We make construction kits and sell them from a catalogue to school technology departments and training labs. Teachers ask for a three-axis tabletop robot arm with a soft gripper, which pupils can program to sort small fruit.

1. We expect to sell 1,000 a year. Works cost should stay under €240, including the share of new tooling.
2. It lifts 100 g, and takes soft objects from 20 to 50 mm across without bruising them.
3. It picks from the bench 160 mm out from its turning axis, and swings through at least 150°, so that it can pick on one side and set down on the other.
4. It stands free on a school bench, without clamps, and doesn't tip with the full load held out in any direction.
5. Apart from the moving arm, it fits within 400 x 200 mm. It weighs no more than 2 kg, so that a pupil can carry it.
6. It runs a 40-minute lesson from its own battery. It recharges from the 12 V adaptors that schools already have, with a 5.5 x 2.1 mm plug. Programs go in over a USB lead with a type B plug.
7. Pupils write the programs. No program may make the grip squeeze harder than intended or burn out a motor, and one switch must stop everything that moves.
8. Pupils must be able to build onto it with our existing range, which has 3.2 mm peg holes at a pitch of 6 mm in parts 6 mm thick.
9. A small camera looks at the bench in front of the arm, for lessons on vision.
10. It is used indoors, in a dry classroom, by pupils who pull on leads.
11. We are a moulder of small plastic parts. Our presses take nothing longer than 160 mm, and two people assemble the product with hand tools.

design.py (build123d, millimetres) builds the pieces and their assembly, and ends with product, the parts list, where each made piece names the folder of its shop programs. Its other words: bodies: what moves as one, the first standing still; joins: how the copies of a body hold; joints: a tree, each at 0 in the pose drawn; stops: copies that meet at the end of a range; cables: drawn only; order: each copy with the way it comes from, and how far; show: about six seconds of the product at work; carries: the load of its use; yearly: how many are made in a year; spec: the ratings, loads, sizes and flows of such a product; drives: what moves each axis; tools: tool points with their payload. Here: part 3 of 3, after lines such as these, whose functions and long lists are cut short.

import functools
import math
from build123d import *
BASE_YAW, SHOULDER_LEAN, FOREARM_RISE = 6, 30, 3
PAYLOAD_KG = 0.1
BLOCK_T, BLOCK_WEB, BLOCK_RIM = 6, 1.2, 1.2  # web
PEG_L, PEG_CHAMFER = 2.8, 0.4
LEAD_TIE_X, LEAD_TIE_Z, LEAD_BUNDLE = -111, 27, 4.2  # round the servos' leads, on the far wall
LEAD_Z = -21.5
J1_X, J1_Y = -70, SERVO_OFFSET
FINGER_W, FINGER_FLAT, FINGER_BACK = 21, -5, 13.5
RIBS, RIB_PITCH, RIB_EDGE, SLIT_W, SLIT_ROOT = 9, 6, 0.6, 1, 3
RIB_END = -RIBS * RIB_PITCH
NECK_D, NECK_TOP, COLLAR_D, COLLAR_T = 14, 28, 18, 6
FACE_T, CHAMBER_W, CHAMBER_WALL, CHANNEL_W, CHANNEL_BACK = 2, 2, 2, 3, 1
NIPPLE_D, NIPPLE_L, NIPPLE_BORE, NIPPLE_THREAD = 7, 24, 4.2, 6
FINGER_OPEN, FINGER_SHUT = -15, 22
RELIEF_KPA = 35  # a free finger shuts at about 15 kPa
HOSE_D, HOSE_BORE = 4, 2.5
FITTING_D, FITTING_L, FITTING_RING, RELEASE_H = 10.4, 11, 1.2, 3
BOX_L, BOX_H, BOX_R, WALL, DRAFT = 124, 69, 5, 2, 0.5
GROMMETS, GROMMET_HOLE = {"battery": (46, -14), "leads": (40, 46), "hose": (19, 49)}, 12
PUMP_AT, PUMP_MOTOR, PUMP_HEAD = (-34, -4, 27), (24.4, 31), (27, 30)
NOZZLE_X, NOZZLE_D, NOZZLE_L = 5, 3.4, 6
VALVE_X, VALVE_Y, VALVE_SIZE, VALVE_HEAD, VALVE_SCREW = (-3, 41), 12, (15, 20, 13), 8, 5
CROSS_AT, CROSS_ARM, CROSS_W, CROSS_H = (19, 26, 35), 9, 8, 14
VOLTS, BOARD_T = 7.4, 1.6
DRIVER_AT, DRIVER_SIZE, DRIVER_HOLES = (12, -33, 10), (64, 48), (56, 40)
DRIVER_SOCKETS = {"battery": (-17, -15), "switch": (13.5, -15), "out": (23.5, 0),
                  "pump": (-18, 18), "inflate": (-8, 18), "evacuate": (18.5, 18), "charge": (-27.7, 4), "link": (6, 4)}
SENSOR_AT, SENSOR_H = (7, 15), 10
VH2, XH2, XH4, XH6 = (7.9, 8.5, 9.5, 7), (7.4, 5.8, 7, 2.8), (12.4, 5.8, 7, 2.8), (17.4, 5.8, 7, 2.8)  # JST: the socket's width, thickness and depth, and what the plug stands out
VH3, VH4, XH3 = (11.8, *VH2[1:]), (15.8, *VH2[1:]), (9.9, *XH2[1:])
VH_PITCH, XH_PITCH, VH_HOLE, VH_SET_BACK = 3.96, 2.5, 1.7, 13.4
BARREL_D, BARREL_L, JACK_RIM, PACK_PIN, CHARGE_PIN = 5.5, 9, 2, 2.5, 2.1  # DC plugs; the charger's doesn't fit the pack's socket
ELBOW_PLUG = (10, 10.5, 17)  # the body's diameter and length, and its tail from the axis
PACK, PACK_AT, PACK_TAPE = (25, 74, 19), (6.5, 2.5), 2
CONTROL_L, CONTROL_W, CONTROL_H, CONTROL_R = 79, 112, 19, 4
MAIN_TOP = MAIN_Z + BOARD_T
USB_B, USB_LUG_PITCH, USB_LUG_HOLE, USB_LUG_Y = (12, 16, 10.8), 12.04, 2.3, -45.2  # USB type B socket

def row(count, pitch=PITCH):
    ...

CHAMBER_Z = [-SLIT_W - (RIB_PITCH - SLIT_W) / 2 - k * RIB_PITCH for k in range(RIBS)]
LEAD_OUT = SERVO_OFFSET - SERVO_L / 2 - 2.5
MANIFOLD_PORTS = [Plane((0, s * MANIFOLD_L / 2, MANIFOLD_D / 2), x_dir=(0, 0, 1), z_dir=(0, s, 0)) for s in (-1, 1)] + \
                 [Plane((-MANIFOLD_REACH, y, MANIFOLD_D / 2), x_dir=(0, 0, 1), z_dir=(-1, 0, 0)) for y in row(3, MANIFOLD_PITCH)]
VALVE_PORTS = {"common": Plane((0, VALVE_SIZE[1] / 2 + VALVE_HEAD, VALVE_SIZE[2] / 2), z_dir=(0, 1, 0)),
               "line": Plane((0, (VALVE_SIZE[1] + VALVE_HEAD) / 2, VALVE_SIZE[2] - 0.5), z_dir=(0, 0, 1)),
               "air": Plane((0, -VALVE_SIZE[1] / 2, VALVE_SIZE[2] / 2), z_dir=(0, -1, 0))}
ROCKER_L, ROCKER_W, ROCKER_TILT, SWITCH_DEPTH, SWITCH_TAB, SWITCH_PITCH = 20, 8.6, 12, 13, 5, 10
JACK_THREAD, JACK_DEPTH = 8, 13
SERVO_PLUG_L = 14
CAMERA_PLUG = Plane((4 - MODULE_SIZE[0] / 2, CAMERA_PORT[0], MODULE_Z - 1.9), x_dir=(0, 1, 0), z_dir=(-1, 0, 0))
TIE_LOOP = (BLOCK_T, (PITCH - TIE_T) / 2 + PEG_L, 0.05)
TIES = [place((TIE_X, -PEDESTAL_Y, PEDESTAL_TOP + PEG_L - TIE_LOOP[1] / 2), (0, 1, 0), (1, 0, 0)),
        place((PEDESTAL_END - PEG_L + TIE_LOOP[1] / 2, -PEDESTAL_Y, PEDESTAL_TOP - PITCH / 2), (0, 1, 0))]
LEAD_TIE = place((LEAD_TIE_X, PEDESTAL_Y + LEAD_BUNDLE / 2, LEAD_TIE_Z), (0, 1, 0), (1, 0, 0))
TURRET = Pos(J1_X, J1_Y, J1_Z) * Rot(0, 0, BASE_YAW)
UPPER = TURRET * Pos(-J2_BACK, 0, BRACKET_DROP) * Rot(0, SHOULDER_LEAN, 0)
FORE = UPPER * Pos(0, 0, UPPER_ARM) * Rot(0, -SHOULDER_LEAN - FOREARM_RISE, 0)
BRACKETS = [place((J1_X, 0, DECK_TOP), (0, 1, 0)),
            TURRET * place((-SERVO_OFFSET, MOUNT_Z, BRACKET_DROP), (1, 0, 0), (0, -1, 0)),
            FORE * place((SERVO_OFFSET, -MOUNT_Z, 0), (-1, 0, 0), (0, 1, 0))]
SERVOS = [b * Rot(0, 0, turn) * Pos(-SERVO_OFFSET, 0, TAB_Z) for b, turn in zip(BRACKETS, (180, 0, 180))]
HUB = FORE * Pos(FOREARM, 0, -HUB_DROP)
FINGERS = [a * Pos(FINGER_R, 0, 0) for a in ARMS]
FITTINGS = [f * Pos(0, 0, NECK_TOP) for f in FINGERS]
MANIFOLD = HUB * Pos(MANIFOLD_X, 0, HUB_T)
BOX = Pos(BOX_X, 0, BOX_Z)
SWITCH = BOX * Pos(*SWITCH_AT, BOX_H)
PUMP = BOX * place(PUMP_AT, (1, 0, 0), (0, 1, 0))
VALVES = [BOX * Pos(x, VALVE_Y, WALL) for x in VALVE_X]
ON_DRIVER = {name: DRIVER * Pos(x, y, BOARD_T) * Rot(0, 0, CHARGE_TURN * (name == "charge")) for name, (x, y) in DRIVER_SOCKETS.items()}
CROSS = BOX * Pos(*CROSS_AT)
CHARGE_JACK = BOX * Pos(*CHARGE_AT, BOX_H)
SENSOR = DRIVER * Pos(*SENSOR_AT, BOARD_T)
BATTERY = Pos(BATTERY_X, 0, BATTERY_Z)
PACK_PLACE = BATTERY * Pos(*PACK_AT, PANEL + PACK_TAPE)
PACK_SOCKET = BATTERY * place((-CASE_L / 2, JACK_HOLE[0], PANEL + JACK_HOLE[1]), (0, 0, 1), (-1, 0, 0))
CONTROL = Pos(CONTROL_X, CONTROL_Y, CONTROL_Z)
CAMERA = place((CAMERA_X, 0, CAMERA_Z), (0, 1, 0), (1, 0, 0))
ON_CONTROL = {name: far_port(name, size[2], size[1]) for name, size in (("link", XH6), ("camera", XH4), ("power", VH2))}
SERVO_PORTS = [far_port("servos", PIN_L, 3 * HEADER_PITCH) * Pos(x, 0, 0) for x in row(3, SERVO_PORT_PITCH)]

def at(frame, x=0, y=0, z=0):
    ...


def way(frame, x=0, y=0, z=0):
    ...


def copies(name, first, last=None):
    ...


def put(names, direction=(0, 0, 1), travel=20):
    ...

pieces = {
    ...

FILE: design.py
    **{name: {"bought": size, "finish": "zinc steel"} for name, size in {
        "Deck screw": "ISO7045 M3x12", "Floor screw": "ISO7045 M3x10", "Case screw": "ISO7045 M3x10", "Spline screw": "ISO7380 M3x6", "Clamp screw": "ISO4762 M3x12", "Manifold screw": "ISO4762 M3x20",
        "Cover screw": "ISO4762 M3x6", "Cross screw": "ISO4762 M3x6", "Foot screw": "TAPPING 2.9x13", "Clip screw": "TAPPING 2.9x9.5", "Board screw": "TAPPING 2.9x9.5",
        "Controller screw": "TAPPING 2.2x13", "Valve screw": "ISO7045 M2x5", "Camera screw": "ISO7045 M2x18"}.items()},
}


def servo_case(k):
    return [f"Servo gear cover-{k}", "Elbow servo middle-1" if k == 3 else f"Servo middle-{k}", f"Servo bottom-{k}"]


def ears(name, k):
    return copies(name, 4 * k - 3, 4 * k)


def clinched(k):
    return ears("Ear nut", k) + [f"Pivot nut-{k - 1}"] * (k > 1)


def servo_mount(k):
    return [f"Servo bracket-{k}", *servo_case(k), *ears("Ear screw", k), *ears("Ear nut", k)]


def servo_shaft(k):
    return [f"Servo output-{k}", f"Horn-{k}", f"Spline screw-{k}"]


def pivot(k):
    return [f"Bearing inner ring-{k}", f"Pivot screw-{k}", f"Pivot nut-{k}"]


def fitting_parts(k):
    return [f"Fitting-{k}", f"Fitting ring-{k}", f"Fitting collar-{k}"]


FOUR = (1, 2, 3, 4)
bodies = {
    "base": ["Deck-1"],
    "turret": servo_shaft(1) + copies("Turret screw", 4) + servo_mount(2) + pivot(1),
    "upper arm": servo_shaft(2) + servo_shaft(3) + copies("Horn screw", 8) + copies("U bracket", 2) + copies("Web screw", 4) + copies("Web nut", 4) + copies("Bearing outer ring", 2),
    "forearm": servo_mount(3) + pivot(2) + ["L bracket-1", "Backing plate-1", "Post-1", "Hub-1", "Manifold-1"] + [n for k in FOUR for n in fitting_parts(k)]
    + [n for name, count in (("Forearm screw", 4), ("Forearm nut", 4), ("Flange screw", 4), ("Hub screw", 2), ("Insert", 2), ("Finger clamp", 4), ("Clamp screw", 8), ("Clamp nut", 8),
                             ("Neck insert", 4), ("Manifold collar", 5), ("Manifold screw", 2)) for n in copies(name, count)],
    **{f"finger {k}": [f"Finger-{k}", f"Finger face-{k}"] for k in FOUR},  # a finger curls along its whole length; its joint's angle is that of the chord from root to tip
    "rocker": ["Rocker-1"],
}

pegged = [
    *[(f"Frame-{k + side}", f"Floor block-{b}") for side in (0, 3) for k, blocks in ((1, (6, 7)), (2, (4, 5)), (3, (2, 3))) for b in blocks],
    *[(f, "Floor block-1") for f in copies("Short frame", 2)], ("Frame-9", "Floor block-5"), ("Long wall block-3", "Floor block-8"),
    *[(w, other) for w in copies("Long wall block", 2) for other in copies("Floor block", 5, 8) + ["Long wall block-3"]],
    *[(w, other) for w in copies("Long wall block", 3, 4) for other in copies("Short wall block", 2) + copies("Cap block", 3)],
    ("Frame-7", "Short wall block-1"), ("Frame-8", "Short wall block-2"), ("Long frame-1", "Long wall block-4"),
    *[(f"Square block-{k}", f"Long wall block-{2 - k % 2}") for k in range(1, 7)],
    *[(r, other) for r in ("Riser block-1", "Rear riser block-1") for other in copies("Square block", 2) + ["Battery bottom-1"]],
    *[(b, other) for b in copies("Bearer block", 2) for other in ("Battery top-1", "Controller shell-1")],
    *[(b, other) for b in ("Camera block-1", "Upper camera block-1") for other in ("Long wall block-4", "Camera back-1")],
]
KEYED = ("Three-way power", "Four-way power", "Three-way small")
DRIVER_PARTS = [f"{kind} socket-1" for kind in ("Power", "Link", *KEYED)] + copies("Small socket", 3) + ["Pressure sensor-1"]
CONTROLLER_PARTS = copies("Key", 5) + copies("Servo header", 3) + ["USB socket-1", "Two-row header-1", "Three-row header-1", "Power socket-2", "Link socket-2", "Camera socket-1"]
BATTERY_WALLS = copies("Battery end", 2) + ["Battery front-1", "Battery back-1"]
# The arm's screws go in with thread lock, which isn't listed
joins = [
    *[[a, b, "press"] for a, b in pegged],
    *[[f"Bearing outer ring-{k}", f"U bracket-{k}", "press"] for k in (1, 2)],
    *[[n, f"Servo bracket-{k}", "press"] for k in (1, 2, 3) for n in clinched(k)],
    *[[i, "Hub-1", "press"] for i in copies("Insert", 2)], *[[i, "Box cover-1", "press"] for i in copies("Cover insert", 4)],  # melted in
    *[[t, "Long wall block-1", "tie"] for t in copies("Cable tie", 2)], ["Lead tie-1", "Long wall block-2", "tie"],
    *[j for k in FOUR for j in ([f"Finger face-{k}", f"Finger-{k}", "glue"], [f"Neck insert-{k}", f"Finger-{k}", "snap"])],
    ["Switch-1", "Box cover-1", "snap"], *[[g, "Box cover-1", "snap"] for g in copies("Grommet", 3)], ["Pump-1", "Pump clip-1", "clamp"],
    *[[p, "Driver board-1", "solder"] for p in DRIVER_PARTS], *[[p, "Controller board-1", "solder"] for p in CONTROLLER_PARTS],
    # plugs hold by their contacts and latches, and pull off by hand
    *[[f"{kind} plug-{k}", f"{kind} socket-{k}", "press"] for kind, count in (("Power", 2), ("Small", 3), ("Link", 2), ("Pack", 1)) for k in range(1, count + 1)],
    *[[f"{kind} plug-1", f"{kind} socket-1", "press"] for kind in KEYED],
    *[[f"Servo plug-{k}", f"Servo header-{k}", "press"] for k in (1, 2, 3)], ["Camera lead plug-1", "Camera socket-1", "press"], ["Camera plug-1", "Camera module-1", "press"],
    *[[w, "Battery bottom-1", "glue"] for w in BATTERY_WALLS],
    ["Battery tape-1", "Battery bottom-1", "glue"], ["Battery-1", "Battery tape-1", "glue"],  # each half sticks, and the two part by hand
    *[[w, "Camera back-1", "glue"] for w in copies("Camera side", 2) + copies("Camera end", 2)],
]

joints = [  # the ranges are the servos'; the controller keeps the arm off the table, the camera and its own case
    {"name": "base", "type": "hinge", "on": "base", "moves": "turret", "at": at(TURRET), "axis": [0, 0, 1], "range": [-90 - BASE_YAW, 90 - BASE_YAW]},
    {"name": "shoulder", "type": "hinge", "on": "turret", "moves": "upper arm", "at": at(UPPER), "axis": way(UPPER, y=1), "range": [-70 - SHOULDER_LEAN, 100 - SHOULDER_LEAN]},
    {"name": "elbow", "type": "hinge", "on": "upper arm", "moves": "forearm", "at": at(FORE), "axis": way(FORE, y=1), "range": [-115, 55]},
    *[{"name": f"finger {k}", "type": "hinge", "on": "forearm", "moves": f"finger {k}", "at": at(f, FINGER_FLAT + FACE_T / 2, 0, -SLIT_W), "axis": way(f, y=1),
       "range": [FINGER_OPEN, FINGER_SHUT], "flexes": f"Finger-{k}"} for k, f in zip(FOUR, FINGERS)],
    {"name": "power", "type": "hinge", "on": "base", "moves": "rocker", "at": at(SWITCH), "axis": [0, 1, 0], "range": [-2 * ROCKER_TILT, 0], "holds_by": ["Rocker-1", "Switch-1"]},
]
drives = [
    # rated is the servo maker's running torque, for moves. A servo holds about a third of its peak for good; the shoulder needs 0.8 N m at full reach
    # with the payload, so the controller limits the dwell there by the current that it reads, and each servo has a resettable fuse
    *[{"joint": j, "by": [f"Servo gear cover-{k}", f"Servo output-{k}"], "rated": 1.48, "peak": 1.89, "speed": 375, "brake": False} for k, j in enumerate(("base", "shoulder", "elbow"), 1)],
    # each finger is an air actuator, all four on one line: 35 kPa on 215 mm2 of chamber, 5.5 mm off the neutral layer, give 0.6 N at its tip
    *[{"joint": f"finger {k}", "by": [f"Neck insert-{k}", f"Finger-{k}"], "rated": 0.04, "peak": 0.047, "speed": 20, "brake": False} for k in FOUR],
]

WORLD = Location()


def on(body, frame, *points, along=None):
    return [(body, Vector(at(frame, *p)), along) for p in points]


def run(d, finish, path, first, last):
    """A cable through the points, leaving along first and arriving along last; a point may carry its own direction."""
    ways = [Vector(first), *(Vector(own or (b - a).normalized() + (c - b).normalized()) for (_, a, _), (_, b, own), (_, c, _) in zip(path, path[1:], path[2:])), Vector(last)]
    return {"d": d, "finish": finish, "through": [[body, [round(v, 2) for v in p], [round(v, 3) for v in w.normalized()]] for (body, p, _), w in zip(path, ways)]}


def cores(d, finishes, path, first, last, spread):
    """Wires side by side; spread: the vector from one core to the next, at the start and at the end, where the pin-out sets it."""
    centre = run(d, "", path, first, last)["through"]
    side, sides = Vector(spread[0]), [Vector(spread[0])]
    for _, _, along in centre[1:-1]:
        side = (side - Vector(along) * side.dot(Vector(along))).normalized()
        sides.append(side * d)
    end = Vector(spread[1])
    if side.dot(end) < 0:  # a twist on the last bow brings each core to its pin
        twist = (side - Vector(last) * side.dot(Vector(last))).get_signed_angle(end, Vector(last))
        sides[-3:] = [s.rotate(Axis((0, 0, 0), along), twist * k / 4) for k, s, (_, _, along) in zip((1, 2, 3), sides[-3:], centre[-4:-1])]
    sides.append(end)
    return [{"d": d, "finish": finish, "through": [[body, [round(v, 2) for v in Vector(p) + s * k], along] for (body, p, along), s in zip(centre, sides)]}
            for k, finish in zip(row(len(finishes), 1), finishes)]


def mouth(frame, size, x=0):
    return on("base", frame, (x, 0, size[2] + size[3]))


DOWNWARD, UPWARD, INWARD = (0, 0, -1), (0, 0, 1), (0, -1, 0)
SERVO_CORES, PAIR, GREY_PAIR = ("#5a2c14 plastic", "#e03a14 plastic", "#ff9414 plastic"), ("#d02018 plastic", "black plastic"), ("#8a8a8c plastic", "#6a6a6c plastic")
HOSE, POWER_WIRE = "clear", 2.2  # AWG 18
HOSE_TOP = FITTING_L + FITTING_RING + RELEASE_H
PORTS = [MANIFOLD * p.location for p in MANIFOLD_PORTS]
HOSE_LOOPS = [  # port of the manifold, and the loop above the hub
    (4, [(22, 24, 60), (10, 22, 79), (-8, 19, 88), (-27, 16, 86), (-41, 14, 73), (-45, 12, 55), (-39, 11.5, 36), (-26, 11.5, 25.5)]),
    (1, [(-24, 26, 60), (-18, 33, 77), (-8, 46, 83), (1, 59, 73), (8, 63, 54), (9.5, 57, 36), (9.5, 44, 25.5)]),
    (0, [(-26, -26, 60), (-27, -33, 79), (-22, -49, 88), (-9, -65, 77), (3, -66, 55), (9, -57, 36), (9.5, -44, 25.5)]),
    (2, [(24, -24, 60), (14, -22, 79), (-8, -19, 91), (-30, -16, 85), (-42, -14, 67), (-41, -12, 47), (-34, -11.5, 33), (-23, -11.5, 25)]),
]

LEAD_RUNS = [on("base", LEAD_TIE, (BLOCK_T / 2, up, 0), along=(-1, 0, 0)) for up in row(3, LEAD_BUNDLE / 3)]
SERVO_LEADS = [  # each hangs free from its servo to the tie, which keeps a pull off its plug
    on("base", WORLD, (J1_X, 31, 56), (-68, 43, 60), (-61, 51, 68), (-54, 53, 63), (-52, 52, 53), (-53, 49, 40), (-62, 46, 22), (-85, 38, 20))
    + LEAD_RUNS[1] + on("base", WORLD, (-130, 46, 31), (-137, 80, 66), (-137, 82, 91)),
    on("turret", TURRET, (-39, 17, 13), (-42, 26, 9), (-34, 35, 3), (-10, 36, -2)) + on("base", WORLD, (-60, 44, 78), (-65, 41, 68), (-76, 32, 55), (-71, 34, 43), (-88, 40, 28))
    + LEAD_RUNS[2] + on("base", WORLD, (-131, 44, 34), (-142, 78, 68), (-142, 81, 91)),
    on("forearm", FORE, (-21, -13.5, -2), (-31, -4, -10)) + on("upper arm", UPPER, (-31, 8, 66), (-38, 18, 44))
    + on("base", WORLD, (-122, 46, 124), (-112, 56, 88), (-86, 55, 75), (-65, 56, 66), (-51, 57, 54), (-44, 56, 38), (-56, 55, 18), (-86, 44, 17))
    + LEAD_RUNS[0] + on("base", WORLD, (-127, 49, 27), (-146, 85, 64), (-147, 84, 91)),
]
CHARGE_LOOP = [(-2, 44, 48), (-6, 32, 44), (-12, 20, 52), (-24, 14, 58), (-27, 0, 56), (-18, -12, 50), (-15.7, -24.5, 38)]  # as SWITCH_LOOP
SWITCH_LOOP = [(25, -42, 39), (14, -41, 39), (1, -35, 52), (-11, -41, 56), (-14, -51, 51), (-3, -56, 38), (9, -56, 38), (23, -51, 38)]  # lets the cover be lifted off
IN_BOX = {name: (DRIVER_AT[0] + x, DRIVER_AT[1] + y) for name, (x, y) in DRIVER_SOCKETS.items()}


def through_grommet(name, along, y=0):
    """Straight through the cover, and through the tie that stops a pull under it."""
    return on("base", BOX, *[(GROMMETS[name][0], GROMMETS[name][1] + y, z) for z in (BOX_H - 8, BOX_H - WALL / 2)[::along[2]]], along=along)


def valve_port(k, name):
    return on("base", VALVES[k] * VALVE_PORTS[name].location, (0, 0, NOZZLE_L))


# Supply: battery 7.4 V (8.4 full) -> AWG 18 pair -> pack socket and plug, 10 A, outside both cases -> grey pair -> driver board: resettable fuse (holds 5 A,
#   trips by 10 A) -> rocker switch -> switched rail 7.4 V. The rocker is the stop: it cuts every drive. Case, pack and socket are exchanged as one.
#   10 to 20 V adaptor -> charging jack -> pair -> driver board: resettable fuse, blocking diode, clamp, charger 8.4 V 1 A -> between main fuse and rocker
#   switched rail -> pump (0.4 A, Q1), inflate valve (0.2 A, Q2), evacuate valve (0.2 A, Q3), each by its own pair, each with a flyback diode
#   switched rail -> power pair -> controller: monitor of the pack's voltage and the servos' current -> for each servo a resettable fuse (holds 1.5 A, trips
#     by 3 A), a header and a three-core lead (3 A stalled; driver and potentiometer are inside it; no brakes)
#   switched rail -> controller's two motor bridges -> four motor ports (1.2 A each, empty in this build)
#   switched rail -> diode -> controller's step-down converter 5 V, 1 A -> processor, keys, sensor ports, radio (3.3 V), camera by its lead (0.22 A)
#   switched rail -> driver board's regulator 5 V -> pressure sensor; the link cable carries its bus, the three gate signals and ground
# Plugs on the driver board: battery VH 2-pin, controller VH 3-pin, rocker VH 4-pin, charging jack XH 3-pin, each with its pair in the last two ways;
#   pump and valves XH 2-pin, with one pin-out. The controller's USB lines pass a TVS array at the socket
#   Charging lead: red from the jack's centre pin to way 2, black to way 3. Servo headers: ground (brown) at the bottom, supply (red), signal (orange) on top
# Air: pump outlet -> inflate valve, pump inlet -> evacuate valve; at rest both open the pump to the air and shut the line. Energised, either joins its side of
#   the pump to the hose cross -> pressure sensor, relief valve (35 kPa, whatever the program does), and feed hose -> manifold -> four hoses -> fittings -> finger chambers.
# Slack: feed hose and servo leads slide freely between the cheeks and hang in bows on the far side, which the joints draw on. At the worst of all ranges
#   the hose has 75 mm to spare, the elbow's lead 45 and the shoulder's 10. Ties take a pull before it reaches a barb or a plug
cables = [
    *[run(HOSE_D, HOSE, on("forearm", f, (0, 0, HOSE_TOP)) + on("forearm", HUB, *loop) + on("forearm", PORTS[port], (0, 0, RELEASE_H)), way(f, z=1), way(PORTS[port], z=-1))
      for f, (port, loop) in zip(FITTINGS, HOSE_LOOPS)],
    run(HOSE_D, HOSE, on("forearm", PORTS[3], (0, 0, RELEASE_H)) + on("forearm", FORE, (105, 2, 15), (80, 12, 11), (62, 18, 7.5), (44, 21.5, 3.5), (29, 22.6, -4), (14, 20, -14), (-4, 14, -18))
        + on("upper arm", UPPER, (-5, 14, 70), (-19, 18, 57), (-28, 27, 41)) + on("base", WORLD, (-116, 52, 120), (-119, 65, 88), (-119, 74, 45), (-137, 80, 14), (-170, 80, 16), (-194, 80, 48), (-213, 85, 89), (-225, 73, 103), (-231, 55, 97))
        + through_grommet("hose", DOWNWARD) + on("base", CROSS, (0, 20, 6.5), (0, CROSS_ARM, 0)), way(PORTS[3], z=1), INWARD),
    run(HOSE_D, HOSE, on("base", PUMP, (NOZZLE_X, 0, PUMP_HEAD[1] + NOZZLE_L)) + on("base", BOX, (-26, 47.5, 25.5), (-16.5, 53.5, 20), (-6.5, 49, 13)) + valve_port(0, "common"), (0, 1, 0), INWARD),
    run(HOSE_D, HOSE, on("base", PUMP, (-NOZZLE_X, 0, PUMP_HEAD[1] + NOZZLE_L)) + on("base", BOX, (-35, 45, 29), (-20, 53, 31), (7, 54, 22), (28, 53.5, 13), (38, 46, 10)) + valve_port(1, "common"), (0, 1, 0), INWARD),
    *[run(HOSE_D, HOSE, valve_port(k, "line") + on("base", CROSS, (s * 18.2, 0, -4.2), (s * CROSS_ARM, 0, 0)), UPWARD, (-s, 0, 0)) for k, s in enumerate((-1, 1))],
    run(HOSE_D, HOSE, on("base", SENSOR, (0, 0, SENSOR_H)) + on("base", BOX, (CROSS_AT[0], -13.5, 32), (CROSS_AT[0], 1.5, 37.5)) + on("base", CROSS, (0, -CROSS_ARM, 0)), UPWARD, (0, 1, 0)),
    *[c for body, s, loop, p in zip(("base", "turret", "forearm"), SERVOS, SERVO_LEADS, SERVO_PORTS)
      for c in cores(1.3, SERVO_CORES, on(body, s, (LEAD_OUT, 0, LEAD_Z)) + loop + on("base", p, (0, 0, SERVO_PLUG_L)), way(s, x=-1), INWARD, (way(s, y=1.3), (0, 0, 1.3)))],
    *cores(POWER_WIRE, GREY_PAIR, on("base", PACK_SOCKET, (0, ELBOW_PLUG[2], JACK_RIM + ELBOW_PLUG[1] / 2))
           + on("base", BATTERY, (-31, -6, 10), (-35, -4, 1), (-40, -12, -3), (-42, -24, 3), (-42, -31, 13), (-42, -32, 23), (-48, -24, 30), (-59, -16.5, 30.5))
           + through_grommet("battery", DOWNWARD) + on("base", BOX, (38, -20, 49), (7, -31, 44), (-3, -42, 40)) + mouth(ON_DRIVER["battery"], VH2), (0, 1, 0), DOWNWARD, ((POWER_WIRE, 0, 0), (-VH_PITCH, 0, 0))),
    *cores(POWER_WIRE, PAIR, on("base", SWITCH, (0, 0, -SWITCH_DEPTH - SWITCH_TAB)) + on("base", BOX, *SWITCH_LOOP) + mouth(ON_DRIVER["switch"], VH4, VH_PITCH),
           DOWNWARD, DOWNWARD, ((SWITCH_PITCH, 0, 0), (-VH_PITCH, 0, 0))),
    *cores(POWER_WIRE, PAIR, mouth(ON_DRIVER["out"], VH3, VH_PITCH / 2) + on("base", BOX, (38, -24, 40), (40, 10, 44), (40, 36, 47)) + through_grommet("leads", UPWARD, -1.2)
           + on("base", WORLD, (-211, 53, 94), (-199, 74, 93), (-172, 85, 96), (-160, 78, 100)) + mouth(ON_CONTROL["power"], VH2), UPWARD, INWARD, ((POWER_WIRE, 0, 0), (-VH_PITCH, 0, 0))),
    run(2.4, "#8a8a8c plastic", mouth(ON_DRIVER["link"], XH6) + on("base", BOX, (20, -22, 38), (31, 8, 45), (38, 39, 47)) + through_grommet("leads", UPWARD, 1.3)
        + on("base", WORLD, (-212, 52, 90), (-213, 65, 96), (-209, 75, 99.5), (-200, 78, 99.5), (-192, 73.5, 99.5)) + mouth(ON_CONTROL["link"], XH6), UPWARD, INWARD),
    *cores(POWER_WIRE, PAIR, on("base", PACK_SOCKET, (0, -2, -JACK_DEPTH)) + on("base", PACK_PLACE, (-8, -39.6, 8.5), (1, -40.5, 7.5), (8, -PACK[1] / 2, 7)), (2, -1, 0), (1, 1, 0), ((0, 0, 3), (0, 0, POWER_WIRE))),
    *cores(1.2, PAIR, on("base", CHARGE_JACK, (0, 0, -JACK_DEPTH)) + on("base", BOX, *CHARGE_LOOP) + mouth(ON_DRIVER["charge"], XH3, XH_PITCH / 2), DOWNWARD, DOWNWARD, ((-3, 0, 0), (0, XH_PITCH, 0))),
    *[run(1.2, finish, on("base", PUMP, (s * 8, 0, -PUMP_MOTOR[1] - 3)) + on("base", BOX, (PUMP_AT[0] + s * 7, -46, 33), (PUMP_AT[0] + s * 3 + 6, -42, 45), (-10 + s, -22, 44))
          + mouth(ON_DRIVER["pump"], XH2, s * 1.25), INWARD, DOWNWARD) for s, finish in zip((-1, 1), PAIR)],
    *[c for v, name in zip(VALVES, ("inflate", "evacuate"))
      for c in cores(1.2, PAIR, on("base", v, (0, -6, VALVE_SIZE[2]), (0, -7, 24)) + on("base", BOX, (IN_BOX[name][0], -8, 34)) + mouth(ON_DRIVER[name], XH2), UPWARD, DOWNWARD, ((2.5, 0, 0), (2.5, 0, 0)))],
    *cores(1.3, ("#e8401a plastic", "#ffb41e plastic"), on("base", CAMERA * CAMERA_PLUG.location, (0, 0, 8))
           + on("base", WORLD, (11, -29, 20), (10.5, -33, 13), (6, -31, 5.5), (4.5, -19, 1.5), (4.5, 1, 2), (4.3, 14, 1.5), (4.7, 19.5, 6), (3, 20.5, 20), (3.8, 20.3, 30), (-2, 20, 35.2), (-15, 20, 35.5),
                (-29, 20, 35.2), (-42, 20.5, 31), (-100, 21, 24), (-132, 20, 22), (-148, 0, 22), (-166, -18, 22), (-172, -25, 27))
           + on("base", TIES[1], (0, (TIE_LOOP[1] - PEG_L) / 2, 0), along=UPWARD) + on("base", WORLD, (-168, -24, 47), (-167, 0, 50), (-168, 50, 56), (-172, 76, 80), (-170, 75, 96))
           + mouth(ON_CONTROL["camera"], XH4), INWARD, INWARD, ((0, 0, 1.3), (-2.5, 0, 0))),
]


def fit_servo(k):
    b = BRACKETS[k - 1]
    return [put(servo_case(k) + [f"Servo output-{k}"], way(b, y=1), 30), put(ears("Ear screw", k), way(b, z=1), 12), put(f"Horn-{k}", way(b, z=1), 6)]


def fit_link(k):
    """Horn screws on one cheek, the pivot screw through the bearing in the other."""
    out = way(SERVOS[k], z=1)
    return [put(ears("Horn screw", k), out, 8), put(f"Spline screw-{k + 1}", out, 8), put(f"Pivot screw-{k}", way(SERVOS[k], z=-1), 12)]


def group(name, steps, direction=UPWARD, travel=20):
    return [{"group": name, "steps": steps}, put("@" + name, direction, travel)]


def fit_bracket(k, direction=UPWARD, travel=20):
    """The bracket gets its clinch nuts first."""
    b = BRACKETS[k - 1]
    nuts = [put(ears("Ear nut", k), way(b, z=-1), 3)] + [put(f"Pivot nut-{k - 1}", way(b, z=1), 3)] * (k > 1)
    return group(f"bracket {k}", [put(f"Servo bracket-{k}"), *nuts], direction, travel)


def fit_u_bracket(k):
    """The bearing is pressed into the bare bracket, with an anvil behind the cheek."""
    return group(f"U {k}", [put(f"U bracket-{k}"), put([f"Bearing outer ring-{k}", f"Bearing inner ring-{k}"], way(SERVOS[k], z=-1), 6)], way(UPPER, z=1))


def fit_finger(k):
    """The fitting is tightened in the insert before the insert meets the silicone."""
    f = FINGERS[k - 1]
    tail = group(f"tail {k}", [put(f"Neck insert-{k}"), put(fitting_parts(k), way(f, z=1), 6)], way(f, z=1), NIPPLE_L + 2)
    return [put(copies("Clamp nut", 2 * k - 1, 2 * k), way(f, z=-1), 14),
            *group(f"finger {k}", [put(f"Finger-{k}"), put(f"Finger face-{k}", way(f, x=-1), 5), *tail], way(f, x=1)),
            put(f"Finger clamp-{k}", way(f, x=1), 10), put(copies("Clamp screw", 2 * k - 1, 2 * k), way(f, x=1), 14)]


FORWARD, BACKWARD, OUTWARD = (1, 0, 0), (-1, 0, 0), (0, 1, 0)
order = [
    put(copies("Floor block", 5, 8)), put("Frame-9", BACKWARD, 5), put(copies("Floor block", 4)),
    put(copies("Frame", 3) + ["Short frame-1"], INWARD, 6), put(copies("Frame", 4, 6) + ["Short frame-2"], OUTWARD, 6),
    put(copies("Long wall block", 2), UPWARD, 6), put("Long wall block-3", FORWARD, 6), put("Short wall block-1", INWARD, 6), put("Long wall block-4", OUTWARD, 6),
    put("Short wall block-2", OUTWARD, 6), put(["Frame-7", "Frame-8", "Long frame-1"], DOWNWARD, 5), put(copies("Cap block", 3), UPWARD, 6),
    put(copies("Deck standoff", 6), UPWARD, 35), put(copies("Floor screw", 6), DOWNWARD, 12), {"put": copies("Cable tie", 2) + ["Lead tie-1"], "in_place": "tied"}, put(copies("Square block", 6), UPWARD, 6),
    *group("deck", [put("Deck-1"), *fit_bracket(1), put(copies("Base screw", 4)), put(copies("Base nut", 4), DOWNWARD, 8), *fit_servo(1)], UPWARD, 10), put(copies("Deck screw", 6), UPWARD, 14),
    *fit_bracket(2), put(copies("Turret screw", 4)), put("Spline screw-1"), *fit_servo(2),
    *group("upper arm", [*fit_u_bracket(1), *fit_u_bracket(2), put(copies("Web screw", 4), way(UPPER, z=1), 10), put(copies("Web nut", 4), way(UPPER, z=-1), 6)],
           way(UPPER, z=1), 40),
    *fit_link(1),
    *group("forearm", [put("L bracket-1"), put("Post-1", way(FORE, x=1), 5), put(copies("Flange screw", 4), way(FORE, x=-1), 7), *fit_bracket(3, way(FORE, z=1), 30),
                       put("Backing plate-1", way(FORE, z=-1), 5), put(copies("Forearm screw", 4), way(FORE, z=1), 12), put(copies("Forearm nut", 4), way(FORE, z=-1), 6), *fit_servo(3)],
           way(UPPER, z=1), 45),
    *fit_link(2),
    *group("gripper", [
        put("Hub-1"), put(copies("Insert", 2), way(HUB, z=1), 6), put(["Manifold-1"] + copies("Manifold collar", 5), way(HUB, z=1)), put(copies("Manifold screw", 2), way(HUB, z=1), 22),
        *[step for k in FOUR for step in fit_finger(k)]], way(FORE, x=1), 25),
    put(copies("Hub screw", 2), way(HUB, z=1), 14),
    *group("pump box", [
        put("Box floor-1"), put(copies("Valve", 2)), put(copies("Valve screw", 4), DOWNWARD, 7),
        *group("driver", [put("Driver board-1"), put(DRIVER_PARTS)]), put(copies("Board screw", 4)),
        *group("pump", [put("Pump-1"), put("Pump clip-1", INWARD, 30)]), put("Clip screw-1"),
        put([f"{kind} plug-1" for kind in ("Power", "Link", *KEYED)] + copies("Small plug", 3)),
        *group("cross", [put("Hose cross-1"), put("Relief valve-1", UPWARD, 6)]), put("Cross screw-1", DOWNWARD, 36),
        *group("cover", [put("Box cover-1"), put(copies("Cover insert", 4), DOWNWARD, 6), put(["Switch-1", "Rocker-1"], UPWARD, 22), put(copies("Grommet", 3), UPWARD, 6),
                         put("Charging jack-1", UPWARD, 16), put("Jack nut-1", DOWNWARD, 14), {"put": copies("Stop tie", 2) + ["Hose tie-1"], "in_place": "tied"}], UPWARD, 70),
        put(copies("Cover screw", 4), DOWNWARD, 66)], UPWARD, 10),
    put(copies("Foot screw", 6), DOWNWARD, 15),
    put(["Riser block-1", "Rear riser block-1"], UPWARD, 6),
    *group("battery", [put("Battery bottom-1"), put(copies("Battery end", 2), UPWARD, 30), put("Battery front-1", UPWARD, 30),
                       *group("back wall", [put("Battery back-1"), put("Pack socket-1", BACKWARD, 16), put("Jack nut-2", FORWARD, 14)], UPWARD, 30),
                       put(copies("Case standoff", 2), UPWARD, 30), put(copies("Case screw", 2), DOWNWARD, 12), put("Battery tape-1", UPWARD, 30), put("Battery-1", UPWARD, 30),
                       put("Battery top-1"), put(copies("Case screw", 3, 4), UPWARD, 12)], UPWARD, 6),
    put(copies("Bearer block", 2), UPWARD, 6),
    *group("controller", [put("Controller shell-1"), {"group": "main board", "steps": [put("Controller board-1"), put(CONTROLLER_PARTS)]},
                          {"put": ["@main board"], "turn": {"at": at(CONTROL, 0, WALL - CONTROL_W / 2, MAIN_TOP + USB_B[2]), "axis": [1, 0, 0], "angle": 12}, "path": [[0, 3, 0], [0, 0, 20]]},
                          put("Controller lid-1"), put(copies("Controller screw", 4), DOWNWARD, 15)], UPWARD, 6),
    put(["Power plug-2", "Link plug-2", "Camera lead plug-1"], OUTWARD, 16), *[put(p, OUTWARD, 16) for p in copies("Servo plug", 3)],
    put(["Camera block-1", "Upper camera block-1"], FORWARD, 6),
    *group("camera", [put("Camera back-1"), put(copies("Camera side", 2), FORWARD), put(copies("Camera end", 2), FORWARD), put(copies("Rear spacer", 4), FORWARD),
                      put("Camera module-1", FORWARD), put(copies("Front spacer", 4), FORWARD), put("Camera front-1", FORWARD), put(copies("Camera screw", 4), FORWARD, 22),
                      put(copies("Camera nut", 4), BACKWARD, 7), put("Camera plug-1", INWARD, 10)], FORWARD, 8),
    {"put": ["Pack plug-1"], "path": [[-BARREL_L - 1, 0, 0], [0, -50, 0]]},  # last of all, so that nothing is wired live
]


def grip(angle):
    return {f"finger {k}": angle for k in FOUR}


product = {
    "name": "Educational robot arm with soft gripper",
    "yearly": 1000,
    "pieces": pieces,
    "bodies": bodies,
    "joins": joins,
    "joints": joints,
    "stops": [{"joint": "power", "at": angle, "between": ["Rocker-1", "Switch-1"]} for angle in (-2 * ROCKER_TILT, 0)],
    "drives": drives,
    "tools": [{"on": "Hub-1", "at": at(HUB, z=RIB_END), "payload_kg": PAYLOAD_KG}],  # midway between the fingers
    "carries": [{"on": copies("Finger", 4), "newtons": 10 * PAYLOAD_KG}],
    "cables": cables,
    "order": order,
    "show": [
        {"move": {"power": -2 * ROCKER_TILT}, "seconds": 0.3},
        {"move": {"base": 38, **grip(-10)}, "seconds": 0.6},
        {"move": {"shoulder": 58, "elbow": -45}, "seconds": 0.9},
        {"move": grip(12), "seconds": 1.1},
        {"move": {"shoulder": -10, "elbow": 13}, "seconds": 0.8},
        {"move": {"base": -57}, "seconds": 1},
        {"move": {"shoulder": 58, "elbow": -45}, "seconds": 0.8},
        {"move": grip(-4), "seconds": 0.8},
        {"move": {"base": 0, "shoulder": 0, "elbow": 0, **grip(0)}, "seconds": 0.9},
    ],
    "spec": {"grams": 1500, "volts": VOLTS,
             "flows": [{"of": "air", "bar": RELIEF_KPA / 100, "in": at(f, z=NECK_TOP + HOSE_TOP - 1), "out": at(f, SLIT_ROOT, 0, CHAMBER_Z[-1]), "bore": 2} for f in FINGERS]},
}
